We need a loose-bead feeder for embroidery heads. Machine builders want to sew 3 mm glass beads straight from the bag, in two colours. They'll buy this from us and bolt it to their needle case, about 600 a year. Beads are 2.9 to 3.1 mm across and 1.8 to 3 mm long, with a hole of at least 1 mm. It should hold 0.35 kg of each colour, with the level visible, and present one bead at a time under the needle, up to 600 a minute from either colour.

The case has two M5 holes in its side, one above the other, 100 mm apart, the lower one 160 mm above the needle plate. The needle comes down in the plane of that side face, 64 mm in front of the holes. The case ends 140 mm above the plate and 15 mm in front of the holes. Hole height varies by 3 mm each way between heads, needle position by 1.5 mm. Nothing but the part carrying the bead may come within 18 mm of the needle. For frame changes the bead outlets must go at least 50 mm up and 60 mm sideways, away from the case, within a second. Even then, stay within 260 mm of the side face and 850 mm above the plate. You may overhang the case from 300 mm up. Keep it under 5.5 kg empty, because the head shakes all day and the hall is full of lint.

The machine gives you 24 V with 30 W to spend, 5 bar air through a valve that keeps its position at a stop, and two closed-loop stepper outputs timed to the needle. If the air fails, it mustn't drop fast. We have mills, lathes and sheet metal in house, and regular suppliers for castings, mouldings, sintered and powder-metal parts, springs, gears, plating, printing and electronics.

**Design reasoning**

**1. What the brief asks of the machine**

There are three jobs: put loose beads in a row with their holes aligned, release one per stitch, and get out of the way. The load cases are:
- Lifting the device with 0.7 kg of beads.
- One feed stroke every 0.1 s.
- Sideways shaking of a tall, top-heavy device.

**2. Getting clear: one slanted slide**

An arm that swings up would tip the bowls and heap their beads on one side. A vertical slide clears the frame but leaves the outlets over the needle. A slide at 41° gives both moves at once: 90 mm × cos 41° = 68 mm sideways and 90 × sin 41° = 59 mm up.

Only two positions are needed, so a 16 mm air cylinder does it. A motor and screw would need a third drive output.
- **Force needed:** about 4.4 kg moves, beads included, so 4.4 × 9.81 × sin 41° = 28 N along the rail.
- **Force available:** 201 mm² × 0.5 MPa = 100 N, of which I count on 90 N.

The tower rides on one long carriage on a 15 mm miniature rail. Two stop blocks on the mount set the working height. Flow controls throttle the exhaust air, so a tower that has lost its supply should sink instead of dropping.

A tower that stops short would put a steel finger or a bead in the needle's way. An electronic switch, banded to the cylinder, therefore senses a magnet in the piston and reports the working position.

**3. Aligning beads: spin them onto a wire**

A vibrating bowl would have to sort beads by hole direction on a head that shakes anyway. Instead, each colour has a turning bowl, and the beads run onto the hooked end of a still 0.8 mm wire. That leaves 0.2 mm in the smallest hole. Gravity then takes them down the wire.

The hopper sits above the bowl. An eccentric on the bowl's pinion works a rocker and a lever, which nudge a gate under the hopper's nozzle. A stud on the lever sets how far the gate opens. Bowls, hoppers and lids are clear polycarbonate, so the level shows. Lint would fall into open hoppers, so each has a clear push-on cap, which comes off for filling.

**4. Holding a wire that beads must pass**

Nothing fixed can hold the wire, because every bead surrounds it. Five sprung clamps therefore open in two groups, half a turn apart. Each cam lifts for 167°, less than half a turn, so the lowest and highest clamps never open together. At least two clamps are always shut; with only two or three clamps, there would at times be a single one.

- **Opening:** a plunger pushes the jaws by 0.9 mm, 6.1 mm from their pivots. At the wire, 14 mm out, that gives about 2 mm a side, or 4 mm for a 3.1 mm bead.
- **Drive:** one NEMA 17 stepper per colour turns the cam shaft. A belt (20:26) and gears (17:21) turn the bowl at 0.62 of its speed.
- **Torque:** three clamps opening together take about 3 × 10 N × 1.85 mm = 0.06 N m of the 0.25 N m running torque. The rest leaves about 0.3 N m at the bowl for stirring beads.

A Hall sensor reads a magnet on the lowest jaw and tells bare wire, bead and open apart. An optical sensor would depend on bead colour, and clear glass would fool it. When the wire is full the motor stops, which also saves power.

**5. One bead to the needle: two feeders at 45°**

A single feeder would have to switch between wires. Two complete feeders aim at the same needle and take turns. Each foot ends 20.5 mm short of the needle, and only two slim spring fingers go further.

At the rear stop a fixed pin spreads the fingers and the lowest bead drops between them. They close, carry it 26.5 mm to the needle, and release it once the needle is through. The bead tube above is set 0.2 mm higher than the bead in use, so only one passes.

The feed motor works through a crank of 7 mm radius, a link and a wheel of 9 mm pin radius. This lets the motor lie above or beside the lever's shaft instead of in line with it.
- **Acceleration:** at 600 strokes a minute, 13.25 mm × (2π × 10/s)² = 52 m/s².
- **Torque:** pusher and blade, about 10 g with their screws, need 0.5 N × 47.5 mm = 0.02 N m. Lever and rotor bring this to roughly 0.04 N m. Pulling the fingers off the bead takes 1 N more, or 1 N × 47.5 mm × 7/9 = 0.04 N m at the motor. That makes 0.08 N m, against 0.15 N m rated.
- **Pauses:** these sums have none, yet a bead takes 18 ms to drop the 1.52 mm between the fingers. The stroke has to be worked out with its pauses before release.

Crossed dovetail slides move each feeder 2 mm each way to meet the needle. The mount's slots give 3.5 mm each way in height, with the feet 1 mm above the plate.

**6. A light tower that stands the shaking**

Side plate, mast, base plate and columns are 6061 aluminium. Two loaded threaders weigh about 2.6 kg. At 1 g sideways, 250 mm above the mast's foot, they give 6.4 N m. Two M4 hold the mast to its foot, 7 and 27 mm from the edge about which it would tip. The further one sees 6,400 × 27 / (27² + 7²) = 220 N, against a proof load of 5,100 N for an M4 of class 8.8. Each upright's two M3 stand only 3.5 mm from their edge, and see 1.3 × 9.81 × 145 / (2 × 3.5) = 260 N each, against 2,900 N. Stiffness and loosening matter more than strength, so dowels locate the columns' plates and the feeders' adjusters, a tongue locates the mast, and screws into metal carry a locking patch.

**7. Making it, at 600 a year**

- **Milled 6061:** plates, blocks, columns and feeder bodies. Pockets have corner radii that a cutter can leave.
- **Metal injection moulding, stainless:** 20 jaws and 10 clamp bodies per device, so 12,000 and 6,000 a year. They are small and stepped, and would be slow to mill.
- **Sintered and hardened:** the ten cams, all one shape. Turned over, a cam runs half a turn late.
- **Injection moulding:** polycarbonate parts, acetal bowl gears and the ABS control box, with about 1° of draft on most walls. Cross holes are drilled afterwards.
- **Turned steel:** shafts, spindles and pins. Pinions are also hobbed.
- **Laser-cut:** links, rockers, top levers, pusher blades, covers and the control box's back plate.
- **Milled steel:** cranks, feed levers, feet and pushers.
- **Bent wire:** the two bead wires. A spring maker winds the springs.
- **Bought:** motors, cylinder and its switch, rail, bearings, belts, pulleys, couplings, magnets, plugs and screws.

**8. Cables and air**

Control board and leads all ride with the tower, so only the machine's own loom and two 4 mm air tubes flex. The motor drivers' heat, about 4 W, goes through an aluminium bridge into the control box's back plate and on into the base plate. The feed motors plug directly into the machine's stepper outputs. The lift switch has an M8 plug for a lead of the machine's loom.

**9. Assembly and service**

1. Build each column: lower bearing, bushes, plungers, cam shaft, cams, motor plate, motor, clamps.
2. Fit the belt with both pulleys, then the bowl plate. Swing its eccentric bush to tension the belt, and add gear and bowl.
3. Add the gate linkage, lid, top lever, hopper and cap.
4. Build each feeder with its linkage, motor, lever, foot and adjuster.
5. Screw the rail and its arm to the mount. Hang the feeders on the side plate and screw this to the carriage, then add the cylinder with its switch, wire guides, mast, base plate and threaders.
6. Fit control box, wires and harness.
7. On the head, set each bead tube to the bead's length and aim both feeders, then lock them. With the tower on its stop, push the lift switch to the cylinder's upper end, slide it down until it just closes, and tighten its band. Slid up from below, it would close well before the tower reaches its stop.

The wires are held only by the clamps and can be threaded in by the user.

**10. Check against the brief**

| Target | Verdict |
|---|---|
| Beads 2.9–3.1 mm across, 1.8–3 mm long | Sizes met: fingers 1.52 mm high, jaws open 4 mm. Pick-up to be tested |
| 600 beads a minute | Not shown: feed torque has nearly twofold reserve, but only without pauses. To be tested once these are worked in |
| 0.35 kg a colour, visible | Level visible: met, in clear hoppers. Glass of 2.5 g/cm³, 60% packed and a ninth of it hole, gives 2.5 × 0.6 × 8/9 = 1.33 g/cm³ in bulk, so 0.35 kg needs 263 cm³. Hoppers 99.5 mm high would hold about 250 cm³ brim-full, or 0.33 kg. At 114.5 mm they hold about 62 cm³ more, which makes 312 cm³ or 0.41 kg: to be tested |
| 18 mm round the needle | Met: 20.5 mm; each foot is aimed together with its fingers, so the gap stays |
| 50 mm up, 60 mm aside | Met: 59 and 68 mm |
| Within a second | To be tested; 90 N against 28 N |
| Under 850 mm, lifted | Met: about 788 mm, at the hoppers' caps |
| Over the case only from 300 mm up | Met: 345 mm, at the foot of a threader's motor |
| Clear of the case's lower edge, at 140 mm | Met: on the way up, feeder 1 passes at least 2 mm below it |
| Within 260 mm of the side face, lifted | Met: about 230 mm, at the cylinder's end |
| Needle 1.5 mm, holes 3 mm | Met: 2 and 3.5 mm each way |
| Under 5.5 kg | Estimated at 4.2 kg; to be weighed |
| 24 V, 30 W | To be tested with both bowls full |
| No fast drop without air | To be tested; there is no brake or latch |
| Hall full of lint | To be tested; the hoppers are capped, but the lids' wire openings and the feeders' tracks are open |

**Weak spots, accepted only where no change or test is named**
- The hopper has no shut-off of its own and the bowl no drain, so changing colour means emptying by hand.
- The machine can't read the lift switch yet: missed. The brief names no input for it, so the machine builder has to agree to one, and to feed no bead without its signal; the model ends at the switch's plug. Until then, if the tower stops short, the needle can strike a steel finger or a bead and splinter. How far short the switch still closes needs a test.
- The capped hoppers end 525 mm above a single carriage, so sway needs a test on a running head.

I won't release the device before the feed stroke has been worked out with its pauses and the machine builder has confirmed the switch's input.

design.py (build123d, millimetres) builds the pieces and their assembly, and ends with product, the parts list, where each made piece names the folder of its shop programs. Its other words: bodies: what moves as one, the first standing still; joins: how the copies of a body hold; joints: a tree, each at 0 in the pose drawn; stops: copies that meet at the end of a range; loops: pins that close a linkage; couples: gears, screws, belts and cables; followers: pushed along until they touch; springs: their two ends; cables: drawn only; order: each copy with the way it comes from, and how far; show: about six seconds of the product at work; stands: false if it is held, hung or bolted down; mounted: what a wall, door or bench holds; bends: pressed aside as the other moves; part_of: the larger machine; limbs: a latch, tab or flap that bends as part of its piece; yearly: how many are made in a year; spec: the ratings, loads, sizes and flows of such a product; drives: what moves each axis; tools: tool points with their payload. Part 1 of 5:

FILE: design.py
"""Twin-hopper loose-bead feeder for an embroidery head.

An air cylinder lifts the whole tower along a slanted rail. On top, two threaders spin beads onto
two wires and pass them down through cam-worked clamps; below, two feeders take turns to carry them to one needle.
"""
import functools
import itertools
import math
from contextlib import contextmanager

from build123d import *


# ---------------------------------------------------------------- standard sizes
PITCH = {2: 0.4, 2.5: 0.45, 3: 0.5, 4: 0.7, 5: 0.8}  # ISO 261
CLEAR = {2: 2.4, 2.5: 2.9, 3: 3.4, 4: 4.5}  # ISO 273
HEAD = {2: 3.8, 2.5: 4.5, 3: 5.5, 4: 7}  # ISO 4762
KEY = {2: 1.5, 2.5: 2, 3: 2.5, 4: 3}
SINK = {2: 4.2, 2.5: 5, 3: 6, 4: 7.6}  # counterbores
CSK_D = {2: 4.48, 3: 6.72}  # ISO 10642
LEAD_IN = 0.3
EDGE = 0.5  # broken edge of the faces in view
MOTOR_W, MOTOR_L, MOTOR_SQUARE, MOTOR_PILOT, MOTOR_SHAFT = 42, 48, 31, 22, 5  # NEMA 17
THREADER_SHAFT_L, THREADER_FLAT_L, FEED_SHAFT_L = 24, 15, 20  # the motors' shafts as sold, from the flange
MOTOR_HOLES = [(i * MOTOR_SQUARE / 2, j * MOTOR_SQUARE / 2) for i in (-1, 1) for j in (-1, 1)]
B686 = (6, 13, 5, 8.2)  # ball bearings: bore, outside, width, inner ring
B105 = (5, 10, 4, 6.6)
B673 = (3, 6, 2, 3.8)
SEAT_686, SEAT_105, SEAT_673 = B686[1] - 0.01, B105[1] - 0.01, B673[1] - 0.01  # N7
PIN_HOLE, PIN_HOLE_3, PIN_SLIP = 1.98, 2.98, 2.02  # press fits of the 2 and 3 mm pins, and the 2 mm pin's slip fit
LOCATOR_L, LOCATOR_IN = 6, 3.5  # the 2 mm dowels that clock a joint, and their pressed length
DRAFT = 1  # of the mouldings, in degrees
INSERT_D, INSERT_L, SHORT_INSERT_L = 4, 6, 4  # M3 heat-set inserts
WASHER, SMALL_WASHER = (3.2, 9, 0.8), (3.2, 7, 0.5)  # ISO 7093 and ISO 7089, M3
BEAD_D, BEAD_LONG = 3, 3  # the beads it takes: 2.9 to 3.1 across, 1.8 to 3 long, with a hole of 1 or more
FLAT = 0.5  # depth of the flats under set screws

# ---------------------------------------------------------------- lift (heights from the side plate's lower edge, but LIFT_Z and BASE_Z from the floor)
LIFT_Z, SLOPE, STROKE = 146, 41, 90
CARRIAGE_AT = (28.5, 58)
CARRIAGE_SQUARE = 25  # 15 mm miniature profile rail, long carriage
RAIL_X, RAIL_W, RAIL_H, RAIL_FROM, RAIL_TO, RAIL_PITCH = 28, 15, 10, -30, 120, 40
RAIL_HOLES = [RAIL_FROM + 15 + i * RAIL_PITCH for i in range(4)]
SIDE_T, SIDE_W, SIDE_H, NOSE_S = 12, 43, 151, 34
ARM_X0, ARM_X1, ARM_HALF = 25, 38, 16.5
EAR_Y, MOUNT_Y0, MOUNT_Y1 = -22, -18, -8  # only the mount's two ears seat on the host; its middle is relieved
EARS, EAR_BLEND, MOUNT_SPARES = [(3, 22), (103, 123)], 3.2, [(-13, 89.5), (-13, 100)]
ARM_SCREWS, ARM_SPARES = [(-13, z) for z in (26, 52, 78)], [(9, -11), (40, 10), (56, 10)]
HOST_SLOTS, HOST_SLOT, HOST_SINK = [(16.5, 13), (16.5, 113)], (5.5, 3.5), (9.2, 5.5)  # ISO 4762 M5 into the needle case: width and play each way; width and depth for the head
STOP_AT, STOP_W, STOP_T, STOP_H, TIE_Z = (1.5, 101.5), 10, 11, 27, 15
STOP_SCREWS, STOP_SCREW_X, STOP_SEAT = (5, 18), 4.5, EAR_Y + 4.5  # the heads lie 0.5 below the ears
STOP_CHAMFER = (8, 7)  # slopes as the rail does: feeder 1 passes under it, however it is aimed
CYL_X, CYL_N, CYL_S, CYL_L = 26.5, 28, 26.5, 47 + STROKE  # 16 mm bore: M10 x 1 nose, M5 rod, M5 ports
CYL_PORTS, CYL_ROLL = (5, CYL_L - 5), -9
BARREL_R, SWITCH_Z, SWITCH_L, SWITCH_W, SWITCH_REACH = 8.65, 23 - CYL_L, 22, 9, 19  # the lift switch lies on the barrel, over the piston's place at the working height
CYL_BRACKET_SCREWS = [(6, -8.5), (6, 8)]
ROD_S, ROD_SHEET = 4, 2.28
ROD_BRACKET_SCREWS = [(28.3, -3), (34.7, -3)]
MAST_FOOT_SCREWS = [(26.5, 146), (26.5, 137.5), (11, 137.5)]
HANGER_SCREWS = [(y, 7.5) for y in (14.5, 26.5, 38.5)]
GUIDE_SCREW, GUIDE_T_BLOCK, GUIDE_Z = (8, 79), 3.5, (66.5, 87)  # the wire guides' block on the side plate
GUIDE_EYES = {"A": (-11.5, -1, 70.5), "B": (-5, -19, 90)}  # each eye's place on its finger's underside
EYE_D, EYE_NOTCH, EYE_W, EYE_T, EYE_REACH = 4.5, 2.5, 7.5, 4, 14.5  # the notch lets the wire in, but no bead out; the reach runs from the screw
SHIM_T, SHIM_HALF, SHIM_SCREW_Y = 3.04, 8, 4.5
LABEL = (6.5, 35.5, 109, 124)
MAST_BOLTS, MAST_BOLT_SEAT, MAST_Y, TONGUE = [(13.5, 169), (13.5, 189)], 11, 2, (174, 184)
MAST_TOP_SCREWS, MAST_SPARES = [(12, -2.5), (28, -2.5), (39.5, -14)], [(-18, 248.5), (-2.5, 248.5)]
BASE_Z, BASE_T, BASE_BACK = 404, 9, 55

# ---------------------------------------------------------------- threader (u out of the clamp face, v across, z from the column's foot)
COL_W, COL_D, COL_H, COL_WALL, COL_FRONT = 25, 23, 152.5, 4.5, 5.5
SHAFT_U, SHAFT_D, SHAFT_FROM, SHAFT_TO = -14, 6, 18, 157  # the cam shaft begins 1 above the motor's
SHAFT_FLATS = [(26.5, 31), (52, 150)]
THREADER_SCREWS = [(x, y) for x, y in MOTOR_HOLES if x <= y]  # three: the fourth corner lies under the plungers, where no driver reaches
COUPLING_Z, COUPLING_D, COUPLING_L, COUPLING_GRIP, SLEEVE = 4.3, 15, 20, 6.3, (6.1, 8)  # beam coupling, and the sleeves between the cams
WEB, NOTCH_Z = (40, 47), 137.8  # bearing web inside the column
COVER_U, COVER_T, COVER_H = -30, 0.76, 137
COVER_SCREWS = [(-4.5, 43.5), (4.5, 43.5)]
KNOCK_OUT = (6.5, 5, 18, 0.6)  # in the cover's foot: width, from, to, slit
COL_FOOT_SCREWS, COL_FOOT_DOWELS = [(-3.5, 10), (-19.5, 10), (-19.5, -10), (-9.5, -10)], [(SHAFT_U, -10), (SHAFT_U, 10)]
FOOT_CHAMFER, FOOT_CHAMFER_H = 7, 12.5  # leaves the base plate a wide neck beside the column
COL_TOP_SCREWS, COL_TOP_DOWELS = [(-2.8, -1.1), (-2.8, -6.7), (-7.3, -10.1)], [(-2.8, -10.2), (-2.3, 2.3)]  # the dowels place the cam shaft's upper bearing
BELT_NOTCH = [(1, -4.5), (4.5, -2)]  # in the column's front wall: from v, down to u
MOTOR_PLATE_T = 7
UPRIGHT_U, UPRIGHT_T, UPRIGHT_W, UPRIGHT_H = -15, 7, 16, 48
UPRIGHT_SCREWS, UPRIGHT_SLOTS, UPRIGHT_SEAT = (32.5, 52.5), (20.8, 40.8), 5.7
UPRIGHT_FOOT, UPRIGHT_FEET = (13.5, 8.5), [(-3.5, -10), (3.5, -10)]  # the foot's reach and height, and its screws
JACK_Z, JACK_SCREWS = 72, (-5, 5)
CLAMP_Z, CLAMP_SCREW_V, CLAMP_BASE = (17.5, 45, 72.5, 100, 124), 6.5, 3
JAW_Z, JAW_H, JAW_PIVOT, JAW_SPRING_U, JAW_SPRING_V, JAW_SPRING_Z = 10, 5.9, (10, 7), 5.9, 4.6, 8.7
JAW_BITE, HEEL_PLAY = 0.03, 0.2  # a shut jaw rests on the wire, with its heel clear of the plunger
PLUNGER_Z, PLUNGER_L, PLUNGER_D, PLUNGER_HEAD = 11.7, 16, 1.97, (5, 1)  # from each cam to the heels of its jaws
PLUNGER_BUSH = (2, 4, 5)  # oil-filled bronze
CAM_BASE, CAM_LIFT, CAM_NOSE, CAM_DWELL, CAM_H = 6, 1.1, 5, 44, 6.5  # a clamp is open for 154 degrees, and passes beads for 105
CAM_Z = [z + PLUNGER_Z - 3.7 for z in CLAMP_Z]
CAM_PHASES = (1, 1, -1, 1, -1)  # -1 runs half a turn late: the lowest and the highest clamp, which grip the wire, are never open together
WIRE_U, WIRE_D, WIRE_BEND, HOOK_R = 24, 0.8, 8, 33  # the bead wires, which the user threads in
SENSOR_U, SENSOR_PITCH, SENSOR_REACH, BOARD_T = -3, 12, 23, 1.6
SENSOR_OUTLINE = [(-4, 4), (SENSOR_REACH, 4), (SENSOR_REACH, -3.5), (4, -3.5, 1), (4, -16), (-4, -16)]
# The lowest jaw feels the beads: shut on one it stands 4.5 degrees open, and its vane holds the magnet 0.7 nearer to the board's Hall sensor.
VANE_SCREW, VANE_W, VANE_T, VANE_Z = (16.5, 5.5), 5.2, 1.52, JAW_Z + JAW_H / 2
MAGNET_D, MAGNET_L, MAGNET_U, MAGNET_GAP, HALL_AT = 3, 5, 18.5, 4.4, (20, 0.75)  # the gap runs from the magnet's axis to the board
PLATE_T, PLATE_FRONT = 9, 5
EYE_SCREW_V, EYE_POST, BEARING_SCREW_Z = -24.5, (17.5, 21), 4

# ---------------------------------------------------------------- bowl (r toward the linkage, t across, z from the top of the bowl plate)
MODULE, PINION_TEETH, GEAR_TEETH, BACKLASH, GEAR_W = 1, 17, 21, 0.15, 8
PINION_R = MODULE * (PINION_TEETH + GEAR_TEETH) / 2
BELT_PITCH, BELT_W, SMALL_PULLEY, LARGE_PULLEY, PULLEY_L, PULLEY_Z = 2, 6, 20, 26, 13, -23
# The belted pinion runs in an eccentric bush, whose arm tensions the belt to 10 N a span: its swing moves the pinion 0.4 each way, round its mate
TENSION_D, TENSION_OFF, TENSION_T, TENSION_ARM, TENSION_SWING = 16, 1.5, 1.5, 13, 15
PINION_Z = (TENSION_T + 0.3, 9.5)
JOURNAL_L, SPINDLE_END = 2 * B105[2], -9.6  # spindles and pinions stand in pairs of bearings, whose shoulder lies below and carries their weight
CLIP_WAY = (8.5, 7, 1.2)  # the slot through that shoulder, by which the clip goes on: width, length and depth
BOWL_D, BOWL_TOP, BOWL_RIM, BOWL_FLOOR, BOWL_WALL = 82, 51, 46.5, 10, 2
GEAR_Z, GEAR_SEAT_D, SPINDLE_TOP = BOWL_FLOOR - GEAR_W, 10, BOWL_FLOOR + BOWL_WALL - 0.1  # the gear's hub stands on the spindle's flange
GEAR_GATE = (6.4, 0)  # the gear's gate mark stands in a dimple of the bowl
BRACKET_R, BRACKET_HALF, BRACKET_SCREW_T, SIDE_INSERT = 43, 12.5, 7, (60, 47.5)
BRACKET_WALL, BRACKET_RIB, BRACKET_FRONT, BRACKET_HEAD = 3, 1.9, 57, (64.5, 43)  # the head's front and its underside
AXLE_HOLE, AXLE_D, AXLE_L = 5, 4.9, 2 * BRACKET_HALF + 0.2  # rocker and top lever turn on brass axles, with a screw in each end
# The lid holds the full hopper clear of the bowl from its tab alone, so it is a full plate with a flat underside
LID_Z, LID_T, LID_RIM, LID_TAB, LID_SCREWS = 52.5, 4.5, 2, 53, [(48.5, -8.5), (48.5, 8.5)]
COLLAR_T, COLLAR_WEB, COLLAR_RIB, COLLAR_BACK, COLLAR_LUG = 6, 2.5, 1.7, -16, (7, 11)
COLLAR_Z = LID_Z + LID_T + COLLAR_T / 2
ROD_Z, ECCENTRIC_D, THROW = -26, 16, 1  # the throw opens the gate just over one bead
BUSH_FROM, BUSH_TO, BUSH_D, ROD_D, ROD_HEAD, ROD_END = 39.5, 47.3, 7, 5, 5, 53
ROCKER_AT, ROCKER_T, ROCKER_TIP, ROCKER_TIP_R = (50.5, 16.5), 2.66, (45, 61.5), 1.6
ROCKER_EYE, ROCKER_HOLE, RAMP = 5.5, 2.5, 25  # the eye, and its loose hole for the push rod's pin; the slope of the top lever's ramp
ROD_TAIL, ROD_PIN = PINION_R + ECCENTRIC_D / 2 - THROW, ROCKER_AT[0]
LEVER_AT, LEVER_T, LEVER_HOLES = (60, 57.5), 4.76, [(39.8, 66.3), (46.7, 66.3)]
TAPPET_R, TAPPET_SEAT, TAPPET_TIP, TAPPET_L = 24.5, 66, 45.5, 25  # screwed further in, the tappet opens the gate less, down to not at all
SPRING_R, SPRING_TOP = 35, 72  # the lever's spring hangs between two screws
SPRING_POST = 3.5  # the upper screw is bonded with its head so far off the lever, and the spring hooks on its shank
SPRING_T = (LEVER_T + SPRING_POST) / 2
NECK, NECK_D, SPOUT_Z, NOZZLE_Z, NOZZLE_TOP = (7, 13.4), 19, 41, 30, 48
SPOUT_SCREWS, SPOUT_D, SPOUT_BACK, NOZZLE_D, NOZZLE_SCREW_Z = [(-9, -10.5), (-9, 10.5)], 22, -12.4, 16, 44.5
GATE_AT, GATE_W, GATE_GAP = (14, 44), 14, 0.5
SPACER, TRUNNION_L = (2.2, 4), 3  # bore and outside of the small spacers; they are also the gate's trunnions
HOPPER_D, HOPPER_OFF, HOPPER_WALL, HOPPER_NECK, HOPPER_CONE, HOPPER_H, HOPPER_BLEND = 76, 20, 1.6, 23, 46, 114.5, 3.2
CAP_T, CAP_SKIRT = 1.5, 5
HOOD_W, HOOD_WALL, HOOD_AT, HOOD_ROUNDS, HOOD_LEAN = 14.5, 1.8, 34, (3, 7), 4  # its height is taken HOOD_AT out; inner and outer shoulder; the lean of its mouth

# face: the clamp face's middle, across the diagonal (a, b); side: where the hopper neck lies; hood: its heading, its inner side, its height and its slope;
# inlet: the wire's heading into the bowl, the height at which it leaves the plumb, and the run and the height at which it turns down; hook: its corners, back from its tip
CHANNELS = {
    "A": dict(face=(8.6, -16), turn=225, z=403.5, bowl=(-25.4, -20.4), linkage=255, side=-1, hopper=138, hood=(90, 19.5, 13.5, 22), inlet=(180, 68, 22, 58.5), hook=(18, 0),
              sensor=(-1, 37, 10), belt=134, feeder=2),
    "B": dict(face=(-36, 19), turn=135, z=399, bowl=(-28.8, 23.7), linkage=-3.4, side=1, hopper=-88, hood=(0, -16, 18.5, 30), inlet=(178, 82, 49, 48), hook=(44, 22, 0),
              sensor=(1, 35.5, 3), belt=92, feeder=1),
}
IDLER_SPAN = 44  # cam shaft to the idler pinion of channel A, with its tension bush in mid swing

# ---------------------------------------------------------------- feeders (p toward the needle, q in from the outer face, z from the sole of the foot)
LEG_T, BOSS_Q, TRACK_Q, FOOT_T, TRACK_FLOOR, TRACK_COVER_T = 10, 21, 16, 4.5, 2, 1.9
TOE_P, NOSE_P, TRACK_PLAY = 54, 40, 0.04  # the foot's tip, and where the track's walls end
NEEDLE, REACH, DROP_P = (-47.5, -22), 74.5, 48  # both tracks aim at one needle, at (x, y) and at p; a bead leaves its wire at DROP_P
PUSH, PIN_Z, AHEAD = REACH - DROP_P, 11.5, 1.5  # a pusher waits AHEAD of its rear stop, with its fingers shut
POCKET, GUIDE_W, GUIDE_TAIL, GUIDE_T = DROP_P + PUSH / 2, 8, 5, FOOT_T - TRACK_FLOOR - 0.1  # the pusher, from its pin
FINGER_L, FINGER_W, FINGER_H, FINGER_BITE = 35, 0.9, 1.52, 0.2  # 1.5 N/mm each, and lower than the shortest bead
GUIDE_END, BLADE_FROM, BLADE_SCREWS, RIB_H = 15, 3, [(6.5, 0), (12, 0)], 5  # the blade is screwed under the pusher's rib
SPREADER_D, SPREADER_L, SPREADER_BACK, SPREAD = 1.5, 4, 5, 0.4  # the pin that opens the fingers at the rear stop
TUBE_D, TUBE_L, TUBE_Z = 5, 5.5, TRACK_FLOOR + BEAD_LONG + 0.2  # the tube is set 0.2 above the bead in use
PUSHER_HOLE, PUSHER_GAP, PUSHER_SCREW = 3.03, 3.3, (3, 5, 5, 2)  # its shoulder screw runs greased in the lever's hardened fork: the shoulder's diameter and length, and the head's
CRANK_R, WHEEL_R, DISC_T, WHEEL_HUB, LINK_T, LEVER_SHAFT_L = 7, 9, 5, 3.7, 1.9, 37.5  # crank and link
LINK_W, LINK_EYE, LINK_GAP = 5, 8.2, 0.3  # each eye holds a greased and shielded 673 bearing, which stands on its pin's collar
WHEEL_ROOM, CRANK_ROOM = 27, 23.5
CRANK_SCREW, WHEEL_RECESS = (-5.5, 3, DISC_T / 2), (17, 0.4)
LEVER_HUB_Q, LEVER_HUB_T, LEVER_SCREW_Z, LEVER_SLIT, SLIT = 22, 9, -10.5, 2.5, 1.7
FOOT_SCREWS = [(-16, 5), (12.5, 5)]
TRACK_SCREWS = [(-20, 23), (2, 23), (24, 22.3)]
GUARD_H, GUARD_SCREW, GUARD_DOWELS = 6, (26.5, 7), [(31.5, 8.3), (37, 9.7)]
GUARD_NOSE, BEAD_WAY = (44, 52, 21), (4, 0.9)  # the nose's back, front and inner side; the groove under it for the longest bead
STOP_BAR_SCREWS, STOP_BAR_Z, STOP_TOE = (-5, 8), 18.8, 16.5
# hand: which way q runs; disc: where crank and wheel begin, and the way to the link
FEEDERS = {
    1: dict(hand=-1, turn=180, shaft_z=59, motor=(0, 90.5), flange=21, disc=(18.7, -1), floor=11, bearings=(0, 5), top=114,
            top_screws=[(-7, 8), (7, 8)], top_dowels=[(-13, 8), (13, 8)], cover_screws=[(-17, 50), (15, 50)], shaft_end=(-2, 1)),
    2: dict(hand=1, turn=225, shaft_z=53, motor=(-39.5, 42.5), flange=10, disc=(0.2, 1), floor=7.9, bearings=(8.9, 16), top=74.5,
            top_screws=[(-49.8, 7.5), (-42.8, 3)], top_dowels=[(-58, 6.5), (-41.3, 7.7)], cover_screws=[(-26, 31.9), (-15.5, 64)], shaft_end=(33.5, -1)),
}
LINK_COVER_T, COVER_SPARE = 0.91, (-4.5, 34.5)
# adjusters: the cross slide's middle; the lower block's ends; the upper block's -x end
ADJUSTERS = {1: dict(at=(27, 6.5), lower=(-41.5, 15.5), upper=-18), 2: dict(at=(39, 58), lower=(-12, 23), upper=-10.5)}
LOWER_W, LOWER_T, FLANGE_T, UPPER_L, UPPER_W, UPPER_T = 34, 11, 3.5, 41, 26, 10.5
DOVE_MOUTH, DOVE_DEEP, DOVE_ANGLE, DOVE_PLAY, SLIDE_L = 13, 4, 60, 0.05, 22
UPPER_SCREWS, ADJ_PLATE_T, END_SCREWS, LOCK_SCREWS = [(30.5, -3), (30.5, 4.5)], 2.66, (-5, 5), (-9, 9)
UPPER_DOWELS = [(30.5, -7), (20, 4.5)]
END_PLATE_T, END_SCREW_AT, SETTING_AT = 3.04, 7.5, 0.7  # the end plate's screws and the adjusting screw, from the dovetail's face
SETTING_PLAY = 0.1  # the nut behind an end plate is bonded on its screw with this end play
SETTING, SETTING_PITCH, LOCK_D, LOCK_Z = 2, 0.5, 2.5, 2.3  # each way; a lock screw's tip stands in a notch of the slide, whose ends are the stops
LOCK_AT, END_RECESS, END_RECESS_DEEP = 17, (-9.5, 9.5, 3, 9.6, 2.4), 1  # from the upper block's -x end; the seat there for an end plate
POST_X, POST_T, POST_Y, POST_LIP, POST_FOOT, POST_SCREWS = 44, 8, (36, 66), 4, (20.5, 10), [(41, -1.5), (62, -1.5)]

# ---------------------------------------------------------------- control box (x across, y up, z out of the back plate)
BOX_AT, BOX_W, BOX_H, BOX_D, BOX_WALL, BACK_T = (19.5, 459.5), 44, 92, 15, 2, 3.42
BOX_SCREWS, BOX_SINK = [(i * 17, j * 41) for i in (-1, 1) for j in (-1, 1)], 2.5
BACK_HOLES = [(x, -51) for x in (-13, -3, 7, 17)]
BOARD_W, BOARD_H, BOARD_R, BOARD_Z = 39, 87, 2.5, 6
OVERLAY_T, OVERLAY_Z = 0.3, BOX_D - 0.2  # the film lies 0.2 above the switches
# the heat bridge and its pad take the motor drivers' 4 W from the board's back to the back plate, and so to the tower
BRIDGE_W, BRIDGE_Y, BRIDGE_H, BRIDGE_SCREWS, GAP_PAD = 38, (-21.3, -7), 4.7, [(-15.7, -14), (15.7, -14)], (26, 1.5)
LEAD_WAY, LEAD_Z, LEAD_NOTCH = (-12.5, -0.5, 3.3), 1.6, [(-13.6, 0), (-2.4, 0), (-3, BOARD_Z, 1.5), (-13, BOARD_Z, 1.5)]
# the board's sockets, on its back and facing -x: y, the lead's x under the bridge, and its (x, z) at the tie
SOCKET_X, SOCKETS = 8, {"host": (-29, -6.4, -6.4, 4.1), "motor A": (-0.3, -2.2, -4.8, LEAD_Z), "motor B": (13, -5.3, -8, LEAD_Z),
                        "sensor A": (25.3, -8.2, -11, LEAD_Z), "sensor B": (36.6, -10.9, -9.6, 4.3)}
DISPLAY_AT, DISPLAY, WINDOW_LAP, WINDOW_T = (0, 19.5), (10.6, 14), 1.5, 0.5
LAMPS, LAMP_D, LAMP_L = [(x, 7) for x in (-9, 0, 9)], 3, 6
KEYS = [(-9.5, -2), (9.5, -2), (0, -10), (0, -19), (0, -28)]
ARROWS, KEY_D, OK_KEY, KEY_RIM = {KEYS[2]: 1, KEYS[4]: -1}, 12, (14, 9), (1.2, 0.25)  # the way in which a key points; the round keys; the middle one; their embossed rims

PX, MX, PY, MY, PZ, MZ = (1, 0, 0), (-1, 0, 0), (0, 1, 0), (0, -1, 0), (0, 0, 1), (0, 0, -1)
CUT, KEEP = Mode.SUBTRACT, Mode.INTERSECT
HANGING = (Align.CENTER, Align.CENTER, Align.MAX)
STANDING = (Align.CENTER, Align.CENTER, Align.MIN)


# ================================================================ places worked out from the sizes
def polar(radius, angle, about=(0, 0)):
    return about[0] + radius * math.cos(math.radians(angle)), about[1] + radius * math.sin(math.radians(angle))


def turned(point, angle, about=(0, 0)):
    """A point of a frame that stands at about, turned by angle."""
    return polar(point[1], angle + 90, polar(point[0], angle, about))


def bearing_of(a, b):
    return math.degrees(math.atan2(b[1] - a[1], b[0] - a[0]))


def crossing(a, ra, b, rb, side):
    """Where the circles about a and b cross, to the left (1) or right (-1) of the line from a to b."""
    d = math.dist(a, b)
    return polar(ra, bearing_of(a, b) + side * math.degrees(math.acos((ra * ra + d * d - rb * rb) / (2 * ra * d))), a)


def along(s, n):
    """(y, z) of a point s up the rail from the carriage and n above it."""
    return turned((s, n), SLOPE, CARRIAGE_AT)


def diagonal(a, b):
    """(x, y) of a point a toward (-x, +y) and b toward (-x, -y)."""
    return turned((a, b), 135)


UP_RAIL, OFF_RAIL = (0, *polar(1, SLOPE)), (0, *polar(1, SLOPE + 90))
GATE_TURN = bearing_of(NECK, (TAPPET_R, 0))


def in_column(key, point):
    """(u, v) of a point (r, t) of that channel's bowl."""
    return turned(point, CHANNELS[key]["linkage"], CHANNELS[key]["bowl"])


def in_bowl(key, point):
    c = CHANNELS[key]
    return turned((point[0] - c["bowl"][0], point[1] - c["bowl"][1]), -c["linkage"])


def in_plan(key, point):
    """(x, y) of a point (u, v) of that channel's column."""
    return turned(point, CHANNELS[key]["turn"], diagonal(*CHANNELS[key]["face"]))


def pinions(key):
    """(u, v) of the pinion that turns the bowl and, in channel A, of the idler that takes the belt."""
    first = in_column(key, (PINION_R, 0))
    return [first, crossing((SHAFT_U, 0), IDLER_SPAN, first, MODULE * PINION_TEETH, -1)] if key == "A" else [first]


def tension_arm(key):
    """(u, v) of the middle of that channel's tension bush, and the bearing of its arm."""
    *_, mate, belted = [CHANNELS[key]["bowl"], *pinions(key)]
    away = bearing_of(mate, belted)
    return polar(TENSION_OFF, away, belted), away - 90


def magnet_at(key):
    """(u, v) of the magnet on that channel's vane."""
    side, _, gap = CHANNELS[key]["sensor"]
    return MAGNET_U, side * (COL_W / 2 + gap - MAGNET_GAP)


def feeder_origin(n):
    return turned((-REACH, -FEEDERS[n]["hand"] * TRACK_Q), FEEDERS[n]["turn"], NEEDLE)


def feeder_plan(n, p, q):
    return turned((p, FEEDERS[n]["hand"] * q), FEEDERS[n]["turn"], feeder_origin(n))


def linkage(n):
    """Feeder n waiting: the lever's swing from plumb, the two pins as (p, z), the link's length, and how far crank and lever turn to the pusher's two stops."""
    f = FEEDERS[n]
    shaft, motor = (0, f["shaft_z"]), f["motor"]
    swings = [math.degrees(math.atan((p - PUSH / 2) / (f["shaft_z"] - PIN_Z))) for p in (AHEAD, 0, PUSH)]
    square = bearing_of(motor, shaft) - 90
    length = round(math.dist(polar(CRANK_R, square, motor), polar(WHEEL_R, square, shaft)), 1)
    wheel_pins = [polar(WHEEL_R, square + s, shaft) for s in swings]
    crank_pins = [crossing(motor, CRANK_R, pin, length, -1) for pin in wheel_pins]
    turns = [(bearing_of(motor, pin) - bearing_of(motor, crank_pins[0]) + 180) % 360 - 180 for pin in crank_pins[1:]]
    return dict(swing=-swings[0], wheel_pin=wheel_pins[0], crank_pin=crank_pins[0], length=length,
                crank=[round(t - math.copysign(0.01, t), 2) for t in turns], lever=[round(s - swings[0] + math.copysign(0.1, s), 1) for s in swings[1:]])


def key_way(n):
    """(p, z) of the crank screw's head, and of a point 30 further along its axis."""
    motor = FEEDERS[n]["motor"]
    return [turned((CRANK_SCREW[0], -CRANK_SCREW[1] - far), bearing_of(motor, linkage(n)["crank_pin"]), motor) for far in (0, 30)]


# ================================================================ features
def outline(corners):
    """A closed sketch through corners (x, y) or (x, y, radius)."""
    with BuildSketch() as sketch:
        Polygon(*[c[:2] for c in corners], align=None)
        for x, y, radius in (c for c in corners if len(c) == 3):
            fillet(sketch.vertices().sort_by_distance((x, y, 0))[0], radius)
    return sketch.sketch


def oblong(x0, x1, y0, y1, radius=0):
    return [(x, y, radius) if radius else (x, y) for x, y in ((x0, y0), (x1, y0), (x1, y1), (x0, y1))]


def wrapped(circles):
    """A closed sketch that runs anticlockwise round circles (x, y, radius) and along their tangents; a negative radius is a hollow."""
    pairs = list(zip(circles, circles[1:] + circles[:1]))
    normals = [bearing_of(a, b) + math.degrees(math.asin((a[2] - b[2]) / math.dist(a[:2], b[:2]))) - 90 for a, b in pairs]
    with BuildSketch() as sketch:
        with BuildLine():
            for (a, b), before, after in zip(pairs, normals[-1:] + normals, normals):
                turn = (after - before) % math.copysign(360, a[2])
                ThreePointArc(*[polar(a[2], before + k * turn / 2, a) for k in range(3)])
                Line(polar(a[2], after, a), polar(b[2], after, b))
        make_face()
    return sketch.sketch


def slot(a, b, width):
    with BuildSketch() as sketch:
        with Locations(((a[0] + b[0]) / 2, (a[1] + b[1]) / 2)):
            SlotCenterToCenter(math.dist(a, b), width, rotation=bearing_of(a, b))
    return sketch.sketch


def disc(centre, d):
    with BuildSketch() as sketch:
        with Locations(centre):
            Circle(d / 2)
    return sketch.sketch


def prism(axis, shape, a, b, mode=Mode.ADD):
    """Extrudes corners or a sketch, drawn in the other two coordinates, from a to b along the axis."""
    a, b = sorted((a, b))
    plane, way = {"X": (Plane.YZ.offset(a), PX), "Y": (Plane.XZ.offset(-a), PY), "Z": (Plane.XY.offset(a), PZ)}[axis]
    extrude(plane * (outline(shape) if isinstance(shape, list) else shape), b - a, dir=way, mode=mode)


def drafted(axis, shape, a, b, mode=Mode.ADD):
    """As prism, but narrowing from a to b by the mould's draft."""
    way = Vector({"X": PX, "Y": PY, "Z": PZ}[axis])
    pull = way * math.copysign(1, b - a)
    with BuildPart() as body:
        prism(axis, shape, a, b)
        draft(body.faces().filter_by(lambda face: abs(face.normal_at().dot(pull)) < 0.5), Plane(way * a, z_dir=pull), DRAFT)
    add(body.part, mode=mode)


def block(x0, x1, y0, y1, z0, z1, mode=Mode.ADD):
    with Locations(((x0 + x1) / 2, (y0 + y1) / 2, (z0 + z1) / 2)):
        Box(abs(x1 - x0), abs(y1 - y0), abs(z1 - z0), mode=mode)


def spin(profile, mode=Mode.ADD):
    """Revolves corners (radius, z) about Z."""
    revolve(Plane.XZ * outline(profile), Axis.Z, mode=mode)


def on(axis, level, points):
    """Points of a face that lies at level on the axis."""
    return [{"X": (level, a, b), "Y": (a, level, b), "Z": (a, b, level)}[axis] for a, b in points]


def drill(points, way, d, depth):
    """Holes into a face that looks toward way."""
    with Locations(*[Plane(p, z_dir=way) for p in points]):
        Cylinder(d / 2, depth, align=HANGING, mode=CUT)


def tap(points, way, m, depth, blind=True):
    drill(points, way, m, depth)
    if blind:
        drill(points, way, round(m - PITCH[m], 2), depth + 3 * PITCH[m])


def counterbore(points, way, m, sink, depth):
    drill(points, way, SINK[m], sink)
    drill(points, way, CLEAR[m], depth)


def cone(points, way, small, large):
    with Locations(*[Plane(p, z_dir=way) for p in points]):
        Cone(small / 2, large / 2, (large - small) / 2, align=HANGING, mode=CUT)


def countersink(points, way, depth, m=3, under=0):
    """under: how far the head lies below the face."""
    drill(points, way, CLEAR[m], depth)
    cone(points, way, CLEAR[m], CSK_D[m] + 2 * under)


def seat(points, way, d, depth):
    """A bearing seat with its lead-in."""
    drill(points, way, d, depth)
    cone(points, way, d, d + 2 * LEAD_IN)


def dowel_holes(points, way, tight):
    drill(points, way, PIN_HOLE if tight else PIN_SLIP, (LOCATOR_IN if tight else LOCATOR_L - LOCATOR_IN) + 0.8)


def break_rim(part, axis, end):
    """Chamfers the outline of the outermost face on that axis."""
    chamfer(part.faces().filter_by(axis).sort_by(axis)[end].outer_wire().edges(), EDGE)


def teeth(count):
    """Involute spur teeth of 20 degrees, one of them on +x."""
    pitch, angle = MODULE * count / 2, math.radians(20)
    base, root, tip = pitch * math.cos(angle), pitch - 1.25 * MODULE, pitch + MODULE
    involute = lambda a: math.tan(a) - a
    half = lambda r: math.degrees((math.pi * MODULE / 2 - BACKLASH) / (2 * pitch) + involute(angle) - involute(math.acos(min(base / r, 1))))
    with BuildSketch() as sketch:
        with BuildLine():
            for k in range(count):
                a, step = 360 * k / count, 360 / count
                for s in (-1, 1):
                    Line(polar(root, a + s * half(base)), polar(base, a + s * half(base)))
                    ThreePointArc(*[polar(r, a + s * half(r)) for r in (base, (base + tip) / 2, tip)])
                ThreePointArc(*[polar(tip, a + s * half(tip)) for s in (-1, 0, 1)])
                ThreePointArc(polar(root, a + half(base)), polar(root, a + step / 2), polar(root, a + step - half(base)))
        make_face()
    return sketch.sketch


def dovetail(play):
    """Section of a dovetail whose neck lies on 0 and whose wide end lies at +DOVE_DEEP."""
    neck, deep = DOVE_MOUTH / 2 - play, DOVE_DEEP - (0.2 if play else 0)
    wide = neck + deep / math.tan(math.radians(DOVE_ANGLE))
    return [(-neck, 0), (neck, 0), (wide, deep), (-wide, deep)]


# ================================================================ lift
def make_mount():
    (foot, low), (high, top) = EARS
    with BuildPart() as mount:
        prism("X", [(EAR_Y, foot), (MOUNT_Y1, foot), (MOUNT_Y1, top), (EAR_Y, top), (EAR_Y, high), (MOUNT_Y0, high), (MOUNT_Y0, low, EAR_BLEND), (EAR_Y, low)], 0, ARM_X0)
        prism("Y", [(0, foot), (ARM_X0, foot, 1), (ARM_X0, top, 6), (0, top), (0, 101), (2, 98, 4), (2, 35, 4), (0, 32)], EAR_Y, MOUNT_Y1, KEEP)
        for z in STOP_AT:
            prism("Y", oblong(-5, STOP_W, z - 2.5, z + STOP_H + 2.5, 2.5), -STOP_T, MOUNT_Y1, CUT)
            for dz in STOP_SCREWS:
                prism("Y", slot((-5, z + dz), (STOP_SCREW_X, z + dz), 8), EAR_Y, STOP_SEAT, CUT)
            drill([(STOP_SCREW_X, STOP_SEAT, z + dz) for dz in STOP_SCREWS], MY, CLEAR[4], -STOP_T - STOP_SEAT)
        for x, z in HOST_SLOTS:
            ends = (x, z - HOST_SLOT[1]), (x, z + HOST_SLOT[1])
            prism("Y", slot(*ends, HOST_SLOT[0]), EAR_Y, MOUNT_Y1, CUT)
            prism("Y", slot(*ends, HOST_SINK[0]), MOUNT_Y1 - HOST_SINK[1], MOUNT_Y1, CUT)
        tap(on("X", ARM_X0, ARM_SCREWS), PX, 4, 9.5)
        tap(on("X", ARM_X0, MOUNT_SPARES), PX, 3, 6)
    return mount.part


def make_stop_block():
    with BuildPart() as stop:
        prism("X", [(-STOP_T, 0), (-STOP_CHAMFER[0], 0), (0, STOP_CHAMFER[1]), (0, STOP_H, 1), (-STOP_T, STOP_H, 1)], 0, STOP_W)
        prism("X", slot((0, TIE_Z - STOP_AT[0] - 0.9), (0, TIE_Z - STOP_AT[0] + 1.8), 3.4), 0, STOP_W, CUT)  # room for the cable tie
        tap([(STOP_SCREW_X, -STOP_T, z) for z in STOP_SCREWS], MY, 4, STOP_T, blind=False)
    return stop.part


def make_guide_arm():
    with BuildPart() as arm:
        prism("X", [(MOUNT_Y0, 18, 2), (*along(-42, -ARM_HALF), 2), (*along(RAIL_TO, -ARM_HALF), 1), (*along(RAIL_TO, ARM_HALF), 1),
                    (*along(-22, ARM_HALF), 3.5), (-7, 84, 2), (MOUNT_Y0, 84, 2)], ARM_X0, ARM_X1)
        break_rim(arm, Axis.X, -1)
        half = RAIL_W / 2 + 0.05
        prism("X", [(*along(RAIL_FROM - 3, -half), 2.5), along(RAIL_TO + 5, -half), along(RAIL_TO + 5, half), (*along(RAIL_FROM - 3, half), 2.5)], ARM_X0, RAIL_X, CUT)
        prism("X", [(*along(s, n), 2.5) for s, n in ((78, -6), (108, -6), (108, 6), (78, 6))], ARM_X1 - 0.5, ARM_X1, CUT)  # recess for the serial plate
        tap(on("X", RAIL_X, [along(s, 0) for s in RAIL_HOLES]), MX, 3, ARM_X1 - RAIL_X, blind=False)
        counterbore(on("X", ARM_X1, ARM_SCREWS), PX, 4, 4.5, ARM_X1 - ARM_X0)
        tap(on("X", ARM_X1, [along(*p) for p in ARM_SPARES]), PX, 4, 6)
        tap([(x, *along(s, ARM_HALF)) for x, s in ROD_BRACKET_SCREWS], OFF_RAIL, 3, 7)
    return arm.part


def make_side_plate():
    nose_top, nose_foot = (CARRIAGE_AT[0] + NOSE_S * UP_RAIL[1] - SIDE_W) / -OFF_RAIL[1], (SIDE_W - along(0, -16)[0]) / UP_RAIL[1]
    with BuildPart() as plate:
        prism("X", [(0, 0, 1), (SIDE_W, 0, 1), (*along(nose_foot, -16), 8), (*along(NOSE_S, -16), 1), (*along(NOSE_S, nose_top), 3.5),
                    (SIDE_W, SIDE_H, 2), (0, SIDE_H, 2)], 0, SIDE_T)
        block(0, 0.6, -1, SIDE_W + 1, 131, SIDE_H, CUT)
        block(0, 1.2, -1, SIDE_W + 1, 131, 135, CUT)
        break_rim(plate, Axis.X, 0)
        prism("X", oblong(*LABEL, 2), 0, 1, CUT)
        prism("X", oblong(27.5, 38.5, 37.5, 80, 2), 0, 2.5, CUT)
        counterbore(on("X", 0, carriage_screws()), MX, 3, 5.5, SIDE_T)
        tap(on("X", 0, MAST_FOOT_SCREWS + HANGER_SCREWS), MX, 4, SIDE_T, blind=False)
        tap(on("X", 0, [GUIDE_SCREW, (33.5, 54), (33.5, 67), (33.5, 91), (23.5, 91), (39, 140.5), (15, 141)]), MX, 3, SIDE_T, blind=False)
        tap([(x, *along(NOSE_S, n)) for x, n in CYL_BRACKET_SCREWS], UP_RAIL, 4, 8.2)
    return plate.part


def carriage_screws():
    return [along(i * CARRIAGE_SQUARE / 2, j * CARRIAGE_SQUARE / 2) for i in (-1, 1) for j in (-1, 1)]


def make_cylinder_bracket():
    """x as the product's, y off the rail, z down the rail from the side plate's nose."""
    drop, web = NOSE_S - CYL_S, [(24, 18.5), (16.5, 18.5, 2.5), (16.5, 38), (12.3, 38, 2)]
    with BuildPart() as bracket:
        prism("Z", [(0.5, -15, 3), (12, -15, 3), (16.5, -4), (16.5, 9, 2.5), (24, 9), *web, (12.3, 15, 2.5), (0.5, 15, 3)], -3, 0)
        prism("Z", [(12.3, 9), (24, 9), *web], 0, 4)  # gusset
        prism("Z", [(12.3, 17.5), (24, 17.5), *web], 0, drop)
        prism("Z", [(12.3, 17.5), (36, 17.5, 5), (36, 38, 8), (12.3, 38, 2)], drop, drop + 3)
        drill(on("Z", -3, CYL_BRACKET_SCREWS), MZ, CLEAR[4], 3)
        drill([(CYL_X, CYL_N, drop)], MZ, 10.2, 3)
    return bracket.part


def make_rod_bracket():
    """x as the product's, y up the rail, z off the guide arm's upper edge."""
    t = ROD_SHEET
    with BuildPart() as bracket:
        prism("X", [(-10, 0), (ROD_S + t, 0, 2 * t), (ROD_S + t, 20), (ROD_S, 20), (ROD_S, t, t), (-10, t)], 19, 40)
        drill(on("Z", t, ROD_BRACKET_SCREWS), PZ, CLEAR[3], t)
        drill([(CYL_X, ROD_S, CYL_N - ARM_HALF)], MY, 5.3, t)
    return bracket.part


def guide_screw(key):
    """(x, y) of the screw that holds that channel's guide finger."""
    x, y, _ = GUIDE_EYES[key]
    return x, y + EYE_REACH


def make_guide_block():
    (foot, top), seat_a, x_b = GUIDE_Z, GUIDE_EYES["A"][2], GUIDE_EYES["B"][0]
    with BuildPart() as guide:
        prism("X", [(0.5, foot, 1), (17, foot), (17, seat_a), (15, seat_a + 2), (15, top, 1), (-SHIM_HALF, top), (-SHIM_HALF, top - 4), (0.5, top - 4, 2.5)], -GUIDE_T_BLOCK, 0)
        block(GUIDE_EYES["A"][0] - EYE_W / 2, -GUIDE_T_BLOCK, 9, 17, foot, seat_a)  # the shelves of the two fingers
        block(x_b - 4, -GUIDE_T_BLOCK, -SHIM_HALF, SHIM_HALF, top - 4, top)
        drill([(-GUIDE_T_BLOCK, *GUIDE_SCREW)], MX, CLEAR[3], GUIDE_T_BLOCK)
        tap([(*guide_screw("A"), seat_a)], PZ, 2.5, seat_a - foot, blind=False)
        tap([(*guide_screw("B"), top)], PZ, 2.5, 4, blind=False)
        tap([(x_b, SHIM_SCREW_Y, top)], PZ, 2, 3.5)
    return guide.part


def make_guide_shim():
    """Raises the upper finger; about the middle between its screws."""
    with BuildPart() as shim:
        prism("Z", oblong(-4, 4, -SHIM_HALF, SHIM_HALF, 0.5), 0, SHIM_T)
        drill([(0, guide_screw("B")[1], SHIM_T)], PZ, CLEAR[2.5], SHIM_T)
        drill([(0, SHIM_SCREW_Y, SHIM_T)], PZ, CLEAR[2], SHIM_T)
    return shim.part


def make_guide_finger():
    """About its eye."""
    half = EYE_W / 2
    with BuildPart() as finger:
        block(-half, half, -half, EYE_REACH + half, 0, EYE_T)
        chamfer(finger.edges().filter_by(Axis.Z), 1)
        drill([(0, 0, EYE_T)], PZ, EYE_D, EYE_T)
        block(-EYE_NOTCH / 2, EYE_NOTCH / 2, -half, 0, 0, EYE_T, CUT)
        counterbore([(0, EYE_REACH, EYE_T)], PZ, 2.5, 2, EYE_T)
    return finger.part


def make_mast_foot():
    with BuildPart() as foot:
        prism("Y", oblong(0, 35, 154, 196, 1), MAST_Y, 15)
        prism("X", [(MAST_Y, 132.5), (45, 132.5, 1), (45, 156, 1), (15, 156, 3.3), (15, 162), (MAST_Y, 162)], SIDE_T, 22)
        block(0, 35, MAST_Y, MAST_Y + 2.2, *TONGUE, CUT)
        for _, z in MAST_BOLTS:
            prism("Y", slot((10, z), (27, z), SINK[4]), MAST_BOLT_SEAT, 15, CUT)
            prism("Y", slot((10, z), (27, z), CLEAR[4]), MAST_Y, 15, CUT)
        counterbore(on("X", 22, MAST_FOOT_SCREWS), PX, 4, 4.2, 22 - SIDE_T)
    return foot.part

def make_mast():
    top = BASE_Z - LIFT_Z
    with BuildPart() as mast:
        block(5, 45, -7, MAST_Y, 162, top)
        block(34, 45, -21, -7, 172, top)
        block(5, 45, MAST_Y, MAST_Y + 2, TONGUE[0] + 0.05, TONGUE[1] - 0.05)
        tap(on("Y", MAST_Y, MAST_BOLTS), PY, 4, 6.1)
        tap(on("Z", top, MAST_TOP_SCREWS), PZ, 4, 9)
        tap(on("X", 45, MAST_SPARES), PX, 3, 4.5)
        tap([(33.5, MAST_Y, 222.5)], PY, 4, 9, blind=False)
    return mast.part


def upright_feet(key):
    return [in_plan(key, (UPRIGHT_U + du, dv - COL_W / 2)) for du, dv in UPRIGHT_FEET]


def back_screws():
    return [(BOX_AT[0] - x, BOX_AT[1] + y - BASE_Z) for x, y in BACK_HOLES[2:]]


def make_base_plate():
    gap, half, corner = 0.3, COL_W / 2 + 0.3, FOOT_CHAMFER + 0.2
    notch = [(-14, half, 2), (gap, half, 2.5), (gap, corner - half, 2.5), (gap - corner, -half, 2.5), (-33, -half, 1)]  # round column A
    with BuildPart() as base:
        prism("Z", [(-12, BASE_BACK, 1), (-12, 5, 1), (*diagonal(-62, 5), 1), (*diagonal(-62, -10), 2), (47, -5, 3),
                    *[(*in_plan("A", (u, v)), radius) for u, v, radius in notch], (20, BASE_BACK, 1)], 0, BASE_T)
        counterbore(on("Z", BASE_T, MAST_TOP_SCREWS), PZ, 4, 4.2, BASE_T)
        tap(on("Z", BASE_T, upright_feet("A") + upright_feet("B")), PZ, 3, BASE_T, blind=False)
        tap(on("Y", BASE_BACK, back_screws()), PY, 3, 5.4)
    return base.part


def make_upright():
    """y = 0 is the face against the column."""
    half, (reach, foot) = UPRIGHT_W / 2, UPRIGHT_FOOT
    with BuildPart() as upright:
        prism("Y", [(-half, 0), (half, 0), (half, UPRIGHT_H, 1), (-half, UPRIGHT_H, 1)], -UPRIGHT_T, 0)
        prism("Z", [(-half, -reach, 3), (half, -reach, 3), (half, 0), (-half, 0)], 0, foot)
        for z in UPRIGHT_SLOTS:
            prism("Y", slot((0, z - 2.5), (0, z + 2.5), CLEAR[4]), -UPRIGHT_T, 0, CUT)
            prism("Y", slot((0, z - 2.5), (0, z + 2.5), SINK[4]), -UPRIGHT_T, -UPRIGHT_SEAT, CUT)
        drill(on("Z", foot, UPRIGHT_FEET), PZ, CLEAR[3], foot)
    return upright.part


# ================================================================ threader
def make_column():
    half, inner = COL_W / 2, COL_W / 2 - COL_WALL
    with BuildPart() as column:
        block(-COL_D, 0, -half, half, 0, COL_H)
        chamfer(column.edges().filter_by(Axis.Z).group_by(Axis.X)[-1], 1.5)
        prism("X", oblong(-inner, inner, -10, WEB[0], 3.3), -COL_D, -COL_FRONT, CUT)
        prism("X", oblong(-inner, inner, WEB[1], COL_H + 10, 3.3), -COL_D, -COL_FRONT, CUT)
        block(COVER_U + COVER_T, -COL_D, -inner, inner, *WEB)
        block(-COL_D, -COL_FRONT, 0, half, NOTCH_Z, COL_H, CUT)  # ways out for the belt
        block(-COL_D, -10, -half, 0, NOTCH_Z, COL_H, CUT)
        for v, u in BELT_NOTCH:
            prism("X", oblong(v, COL_W, NOTCH_Z + 3.5, COL_H + 10, 3.3), -COL_FRONT, u, CUT)
        prism("Z", [(0, -half), (0, FOOT_CHAMFER - half), (-FOOT_CHAMFER, -half)], 0, FOOT_CHAMFER_H, CUT)
        drill([(SHAFT_U, 0, 0)], MZ, 2 * inner - 0.5, WEB[0])  # spot face round the bearing's seat
        seat([(SHAFT_U, 0, WEB[0])], MZ, SEAT_686, B686[2])
        drill([(SHAFT_U, 0, WEB[0])], MZ, 10.5, WEB[1] - WEB[0] + 1)
        for z in CLAMP_Z:
            if WEB[0] < z < WEB[1]:
                tap([(0, s * CLAMP_SCREW_V, z) for s in (-1, 1)], PX, 2.5, 6)
            else:
                tap([(0, s * CLAMP_SCREW_V, z) for s in (-1, 1)], PX, 2.5, COL_FRONT, blind=False)
            drill([(0, 0, z + PLUNGER_Z)], PX, PLUNGER_BUSH[1] - 0.02, COL_FRONT)
        tap(on("X", COVER_U + COVER_T, COVER_SCREWS), MX, 2.5, 5.5)
        tap(on("Z", 0, COL_FOOT_SCREWS), MZ, 2.5, 7)
        dowel_holes(on("Z", 0, COL_FOOT_DOWELS), MZ, tight=True)
        tap(on("Z", COL_H, COL_TOP_SCREWS), PZ, 2.5, 7)
        dowel_holes(on("Z", COL_H, COL_TOP_DOWELS), PZ, tight=True)
        tap([(UPRIGHT_U, -half, z) for z in UPRIGHT_SCREWS], MY, 4, COL_WALL, blind=False)
        tap([(UPRIGHT_U + du, -half, JACK_Z) for du in JACK_SCREWS], MY, 2, COL_WALL, blind=False)
        for side, z, _ in (c["sensor"] for c in CHANNELS.values()):
            tap([(SENSOR_U, side * half, z), (SENSOR_U, side * half, z - side * SENSOR_PITCH)], (0, side, 0), 2, 5.2)
    return column.part


def knock_out():
    """The slit round a tongue that is bent out where a lead has to pass; in (v, z)."""
    width, low, high, slit = KNOCK_OUT
    ends = (0, -width), (0, high - width / 2)
    return slot(*ends, width) - slot(*ends, width - 2 * slit) - outline(oblong(-width, width, -2 * width, low))


def make_column_cover():
    half, t = COL_W / 2, COVER_T
    with BuildPart() as cover:
        prism("Z", [(-COL_D, -half), (COVER_U, -half, 1 + t), (COVER_U, half, 1 + t), (-COL_D, half), (-COL_D, half - t),
                    (COVER_U + t, half - t, 1), (COVER_U + t, t - half, 1), (-COL_D, t - half)], 0.5, COVER_H)
        drill(on("X", COVER_U, COVER_SCREWS), MX, CLEAR[2.5], t)
        prism("X", knock_out(), COVER_U, COVER_U + t, CUT)
    return cover.part


def on_motor_plate(points):
    """Points of the column's foot, in the motor's frame."""
    return [turned((u - SHAFT_U, v), -45) for u, v in points]


def make_motor_plate():
    with BuildPart() as plate:
        Box(MOTOR_W, MOTOR_W, MOTOR_PLATE_T, align=STANDING)
        chamfer(plate.edges().filter_by(Axis.Z), 3)
        drill([(0, 0, 0)], MZ, MOTOR_PILOT + 0.1, 2.2)
        drill([(0, 0, 0)], MZ, COUPLING_D + 0.5, MOTOR_PLATE_T)
        countersink(on("Z", MOTOR_PLATE_T, THREADER_SCREWS), PZ, MOTOR_PLATE_T)
        counterbore(on("Z", 0, on_motor_plate(COL_FOOT_SCREWS)), MZ, 2.5, 4.7, MOTOR_PLATE_T)
        dowel_holes(on("Z", MOTOR_PLATE_T, on_motor_plate(COL_FOOT_DOWELS)), PZ, tight=False)
    return plate.part


def make_jack_block():
    """Its screw stands on the upright and sets the column's height."""
    with BuildPart() as jack:
        prism("Y", oblong(-7.5, 7.5, -3.5, 3.5, 1), -7.7, 0)
        drill([(du, -7.7, 0) for du in JACK_SCREWS], MY, CLEAR[2], 7.7)
        tap([(0, -UPRIGHT_T / 2, 3.5)], PZ, 3, 7, blind=False)
    return jack.part


def make_cam_shaft():
    with BuildPart() as shaft:
        with Locations((0, 0, SHAFT_FROM)):
            Cylinder(SHAFT_D / 2, SHAFT_TO - SHAFT_FROM, align=STANDING)
        chamfer(shaft.edges().filter_by(GeomType.CIRCLE), LEAD_IN)
        spin(oblong(2, SHAFT_D, CAM_Z[0] - 0.75, CAM_Z[0]), CUT)  # for the DIN 6799 clip of 4 on which the cams are stacked
        for z0, z1 in SHAFT_FLATS:
            block(-SHAFT_D, FLAT - SHAFT_D / 2, -SHAFT_D, SHAFT_D, z0, z1, CUT)
    return shaft.part


def cam_outline():
    """The lobe points to +y, a quarter turn from the set screw, so that a cam turned over runs half a turn late."""
    nose, off, dwell = CAM_NOSE, CAM_BASE + CAM_LIFT - CAM_NOSE, CAM_DWELL / 2
    flank = dwell + math.degrees(math.acos((CAM_BASE - nose) / off))
    with BuildSketch() as sketch:
        with BuildLine():
            ThreePointArc(polar(CAM_BASE, 90 + flank), (0, -CAM_BASE), polar(CAM_BASE, 90 - flank))
            ThreePointArc(*[polar(CAM_BASE + CAM_LIFT, 90 + s * dwell) for s in (-1, 0, 1)])
            for s in (-1, 1):
                centre = polar(off, 90 + s * dwell)
                ThreePointArc(*[polar(nose, 90 + s * a, centre) for a in (dwell, (dwell + flank) / 2, flank)])
                Line(polar(CAM_BASE, 90 + s * flank), polar(nose, 90 + s * flank, centre))
        make_face()
    return sketch.sketch


def make_cam():
    with BuildPart() as cam:
        prism("Z", cam_outline(), 0, CAM_H)
        drill([(0, 0, CAM_H)], PZ, SHAFT_D + 0.03, CAM_H)
        tap([(-CAM_BASE, 0, CAM_H / 2)], MX, 2.5, CAM_BASE - 2, blind=False)
    return cam.part


def plunger(stock):
    """Hardened, and ground on its stem and to length, with stock left on these faces. The cam stays within the flat of its head; cam, head and tip run in lithium grease."""
    r, (head, rim), tip = PLUNGER_D / 2 + stock, PLUNGER_HEAD, PLUNGER_L + stock
    with BuildPart() as part:
        spin([(0, -stock), (head / 2 - 0.2, -stock), (head / 2, 0.2 - stock), (head / 2, rim), (r, rim), (r, tip - 0.2), (r - 0.2, tip), (0, tip)])
    return part.part


def make_plunger():
    return plunger(0)


def clamp_blank():
    """The clamp body as moulded, without its pivot holes."""
    low, high, reach, draft = JAW_Z - 3.05, JAW_Z + 3.05, 13, 0.1
    with BuildPart() as body:
        prism("X", [(-10, -4.5, 3), (10, -4.5, 3), (10, high + 2.5), (-10, high + 2.5)], 0, CLAMP_BASE)
        for z0, z1 in ((low - 2.5, low), (high, high + 2.5)):
            prism("Y", [(CLAMP_BASE, z0), (reach, z0 + draft), (reach, z1 - draft), (CLAMP_BASE, z1)], -10, 10)
        side = [(CLAMP_BASE, 10), (reach, 10 - draft, 2.8), (reach, 4.6, 1.5), (11, 3, 1)]
        prism("Z", [(0, -10), (0, 10), *side, *[(c[0], -c[1], *c[2:]) for c in side[::-1]]], -5, high + 3, KEEP)
        drill([(CLAMP_BASE, s * CLAMP_SCREW_V, 0) for s in (-1, 1)], PX, CLEAR[2.5], CLAMP_BASE)
        drill([(CLAMP_BASE, 0, PLUNGER_Z)], PX, 2.3, CLAMP_BASE)
    return body.part


def make_clamp_body():
    with BuildPart() as body:
        add(clamp_blank())
        drill([(JAW_PIVOT[0], s * JAW_PIVOT[1], 2 * JAW_Z) for s in (-1, 1)], PZ, PIN_HOLE, 2 * JAW_Z)
    return body.part


def jaw(finger, tip):
    """The left jaw about its pivot; turned over, it is the right one. finger and tip: their heights."""
    local = lambda corners: [(c[0] - JAW_PIVOT[0], c[1] - JAW_PIVOT[1], *c[2:]) for c in corners]
    u0, u1, heel = JAW_SPRING_U - 1.7, JAW_SPRING_U + 1.7, SHAFT_U + CAM_BASE + PLUNGER_L + HEEL_PLAY
    with BuildPart() as part:
        prism("Z", local([(3.4, 3.8), (u0, 3.8), (u0, JAW_SPRING_V), (u1, JAW_SPRING_V), (u1, 3.8), (heel, 3.8), (heel, 0.35), (10.6, 0.35, 0.5),
                          (10.6, 3.5, 0.5), (12.8, 4.6), (12.8, 9.6, 2.5), (3.4, 8.6, 1)]), -JAW_H / 2, JAW_H / 2)
        prism("Z", local([(12, 5), (12.8, 4.6), (20, 1.1), (20, 4.6), (12, 8.6)]), -finger / 2, finger / 2)
        prism("Z", local([(20, 1.1), (22, 0.15), (25.5, 0.15), (25.5, 1.85, 0.8), (20, 4.6)]), -tip / 2, tip / 2)
        drill([(WIRE_U - JAW_PIVOT[0], -JAW_PIVOT[1] - JAW_BITE, JAW_H / 2)], PZ, WIRE_D, JAW_H)
        drill([(0, 0, JAW_H / 2)], PZ, 2.03, JAW_H)
    return part.part


def make_grip_jaw():
    return jaw(4.4, 4.4)


def make_finger_jaw():
    return jaw(2, 1.2)


def make_feeler_jaw():
    """The lowest grip jaw, with a boss for the vane."""
    boss = (VANE_SCREW[0] - JAW_PIVOT[0], VANE_SCREW[1] - JAW_PIVOT[1])
    with BuildPart() as part:
        add(make_grip_jaw())
        prism("Z", disc(boss, VANE_W), -JAW_H / 2, JAW_H / 2)
        tap([(*boss, JAW_H / 2)], PZ, 2, JAW_H, blind=False)
    return part.part


def vane(key):
    """In the column's frame; it carries the magnet from the lowest jaw to the sensor board."""
    screw = (VANE_SCREW[0], CHANNELS[key]["sensor"][0] * VANE_SCREW[1])
    with BuildPart() as part:
        prism("Z", slot(screw, magnet_at(key), VANE_W), 0, VANE_T)
        drill([(*screw, VANE_T)], PZ, CLEAR[2], VANE_T)
        drill([(*magnet_at(key), VANE_T)], PZ, MAGNET_D + 0.1, VANE_T)
    return part.part


def make_vane_a():
    return vane("A")


def make_vane_b():
    return vane("B")


def coil(outer, wire, length):
    with BuildPart() as spring:
        Cylinder(outer / 2, length, align=STANDING)
        Cylinder(outer / 2 - wire, length, align=STANDING, mode=CUT)
    return spring.part


# outer, wire, fitted length
JAW_SPRING = (3.3, 0.5, 2 * JAW_SPRING_V)
ROD_SPRING = (6.4, 0.5, BUSH_FROM - ROD_TAIL - ROD_HEAD)
LEVER_WIRE = 0.35
HOOKS_Z = (COLLAR_Z - (2.5 + LEVER_WIRE) / 2, SPRING_TOP + (2 + LEVER_WIRE) / 2)  # the lever spring's wire passes under its M2.5 and over its M2
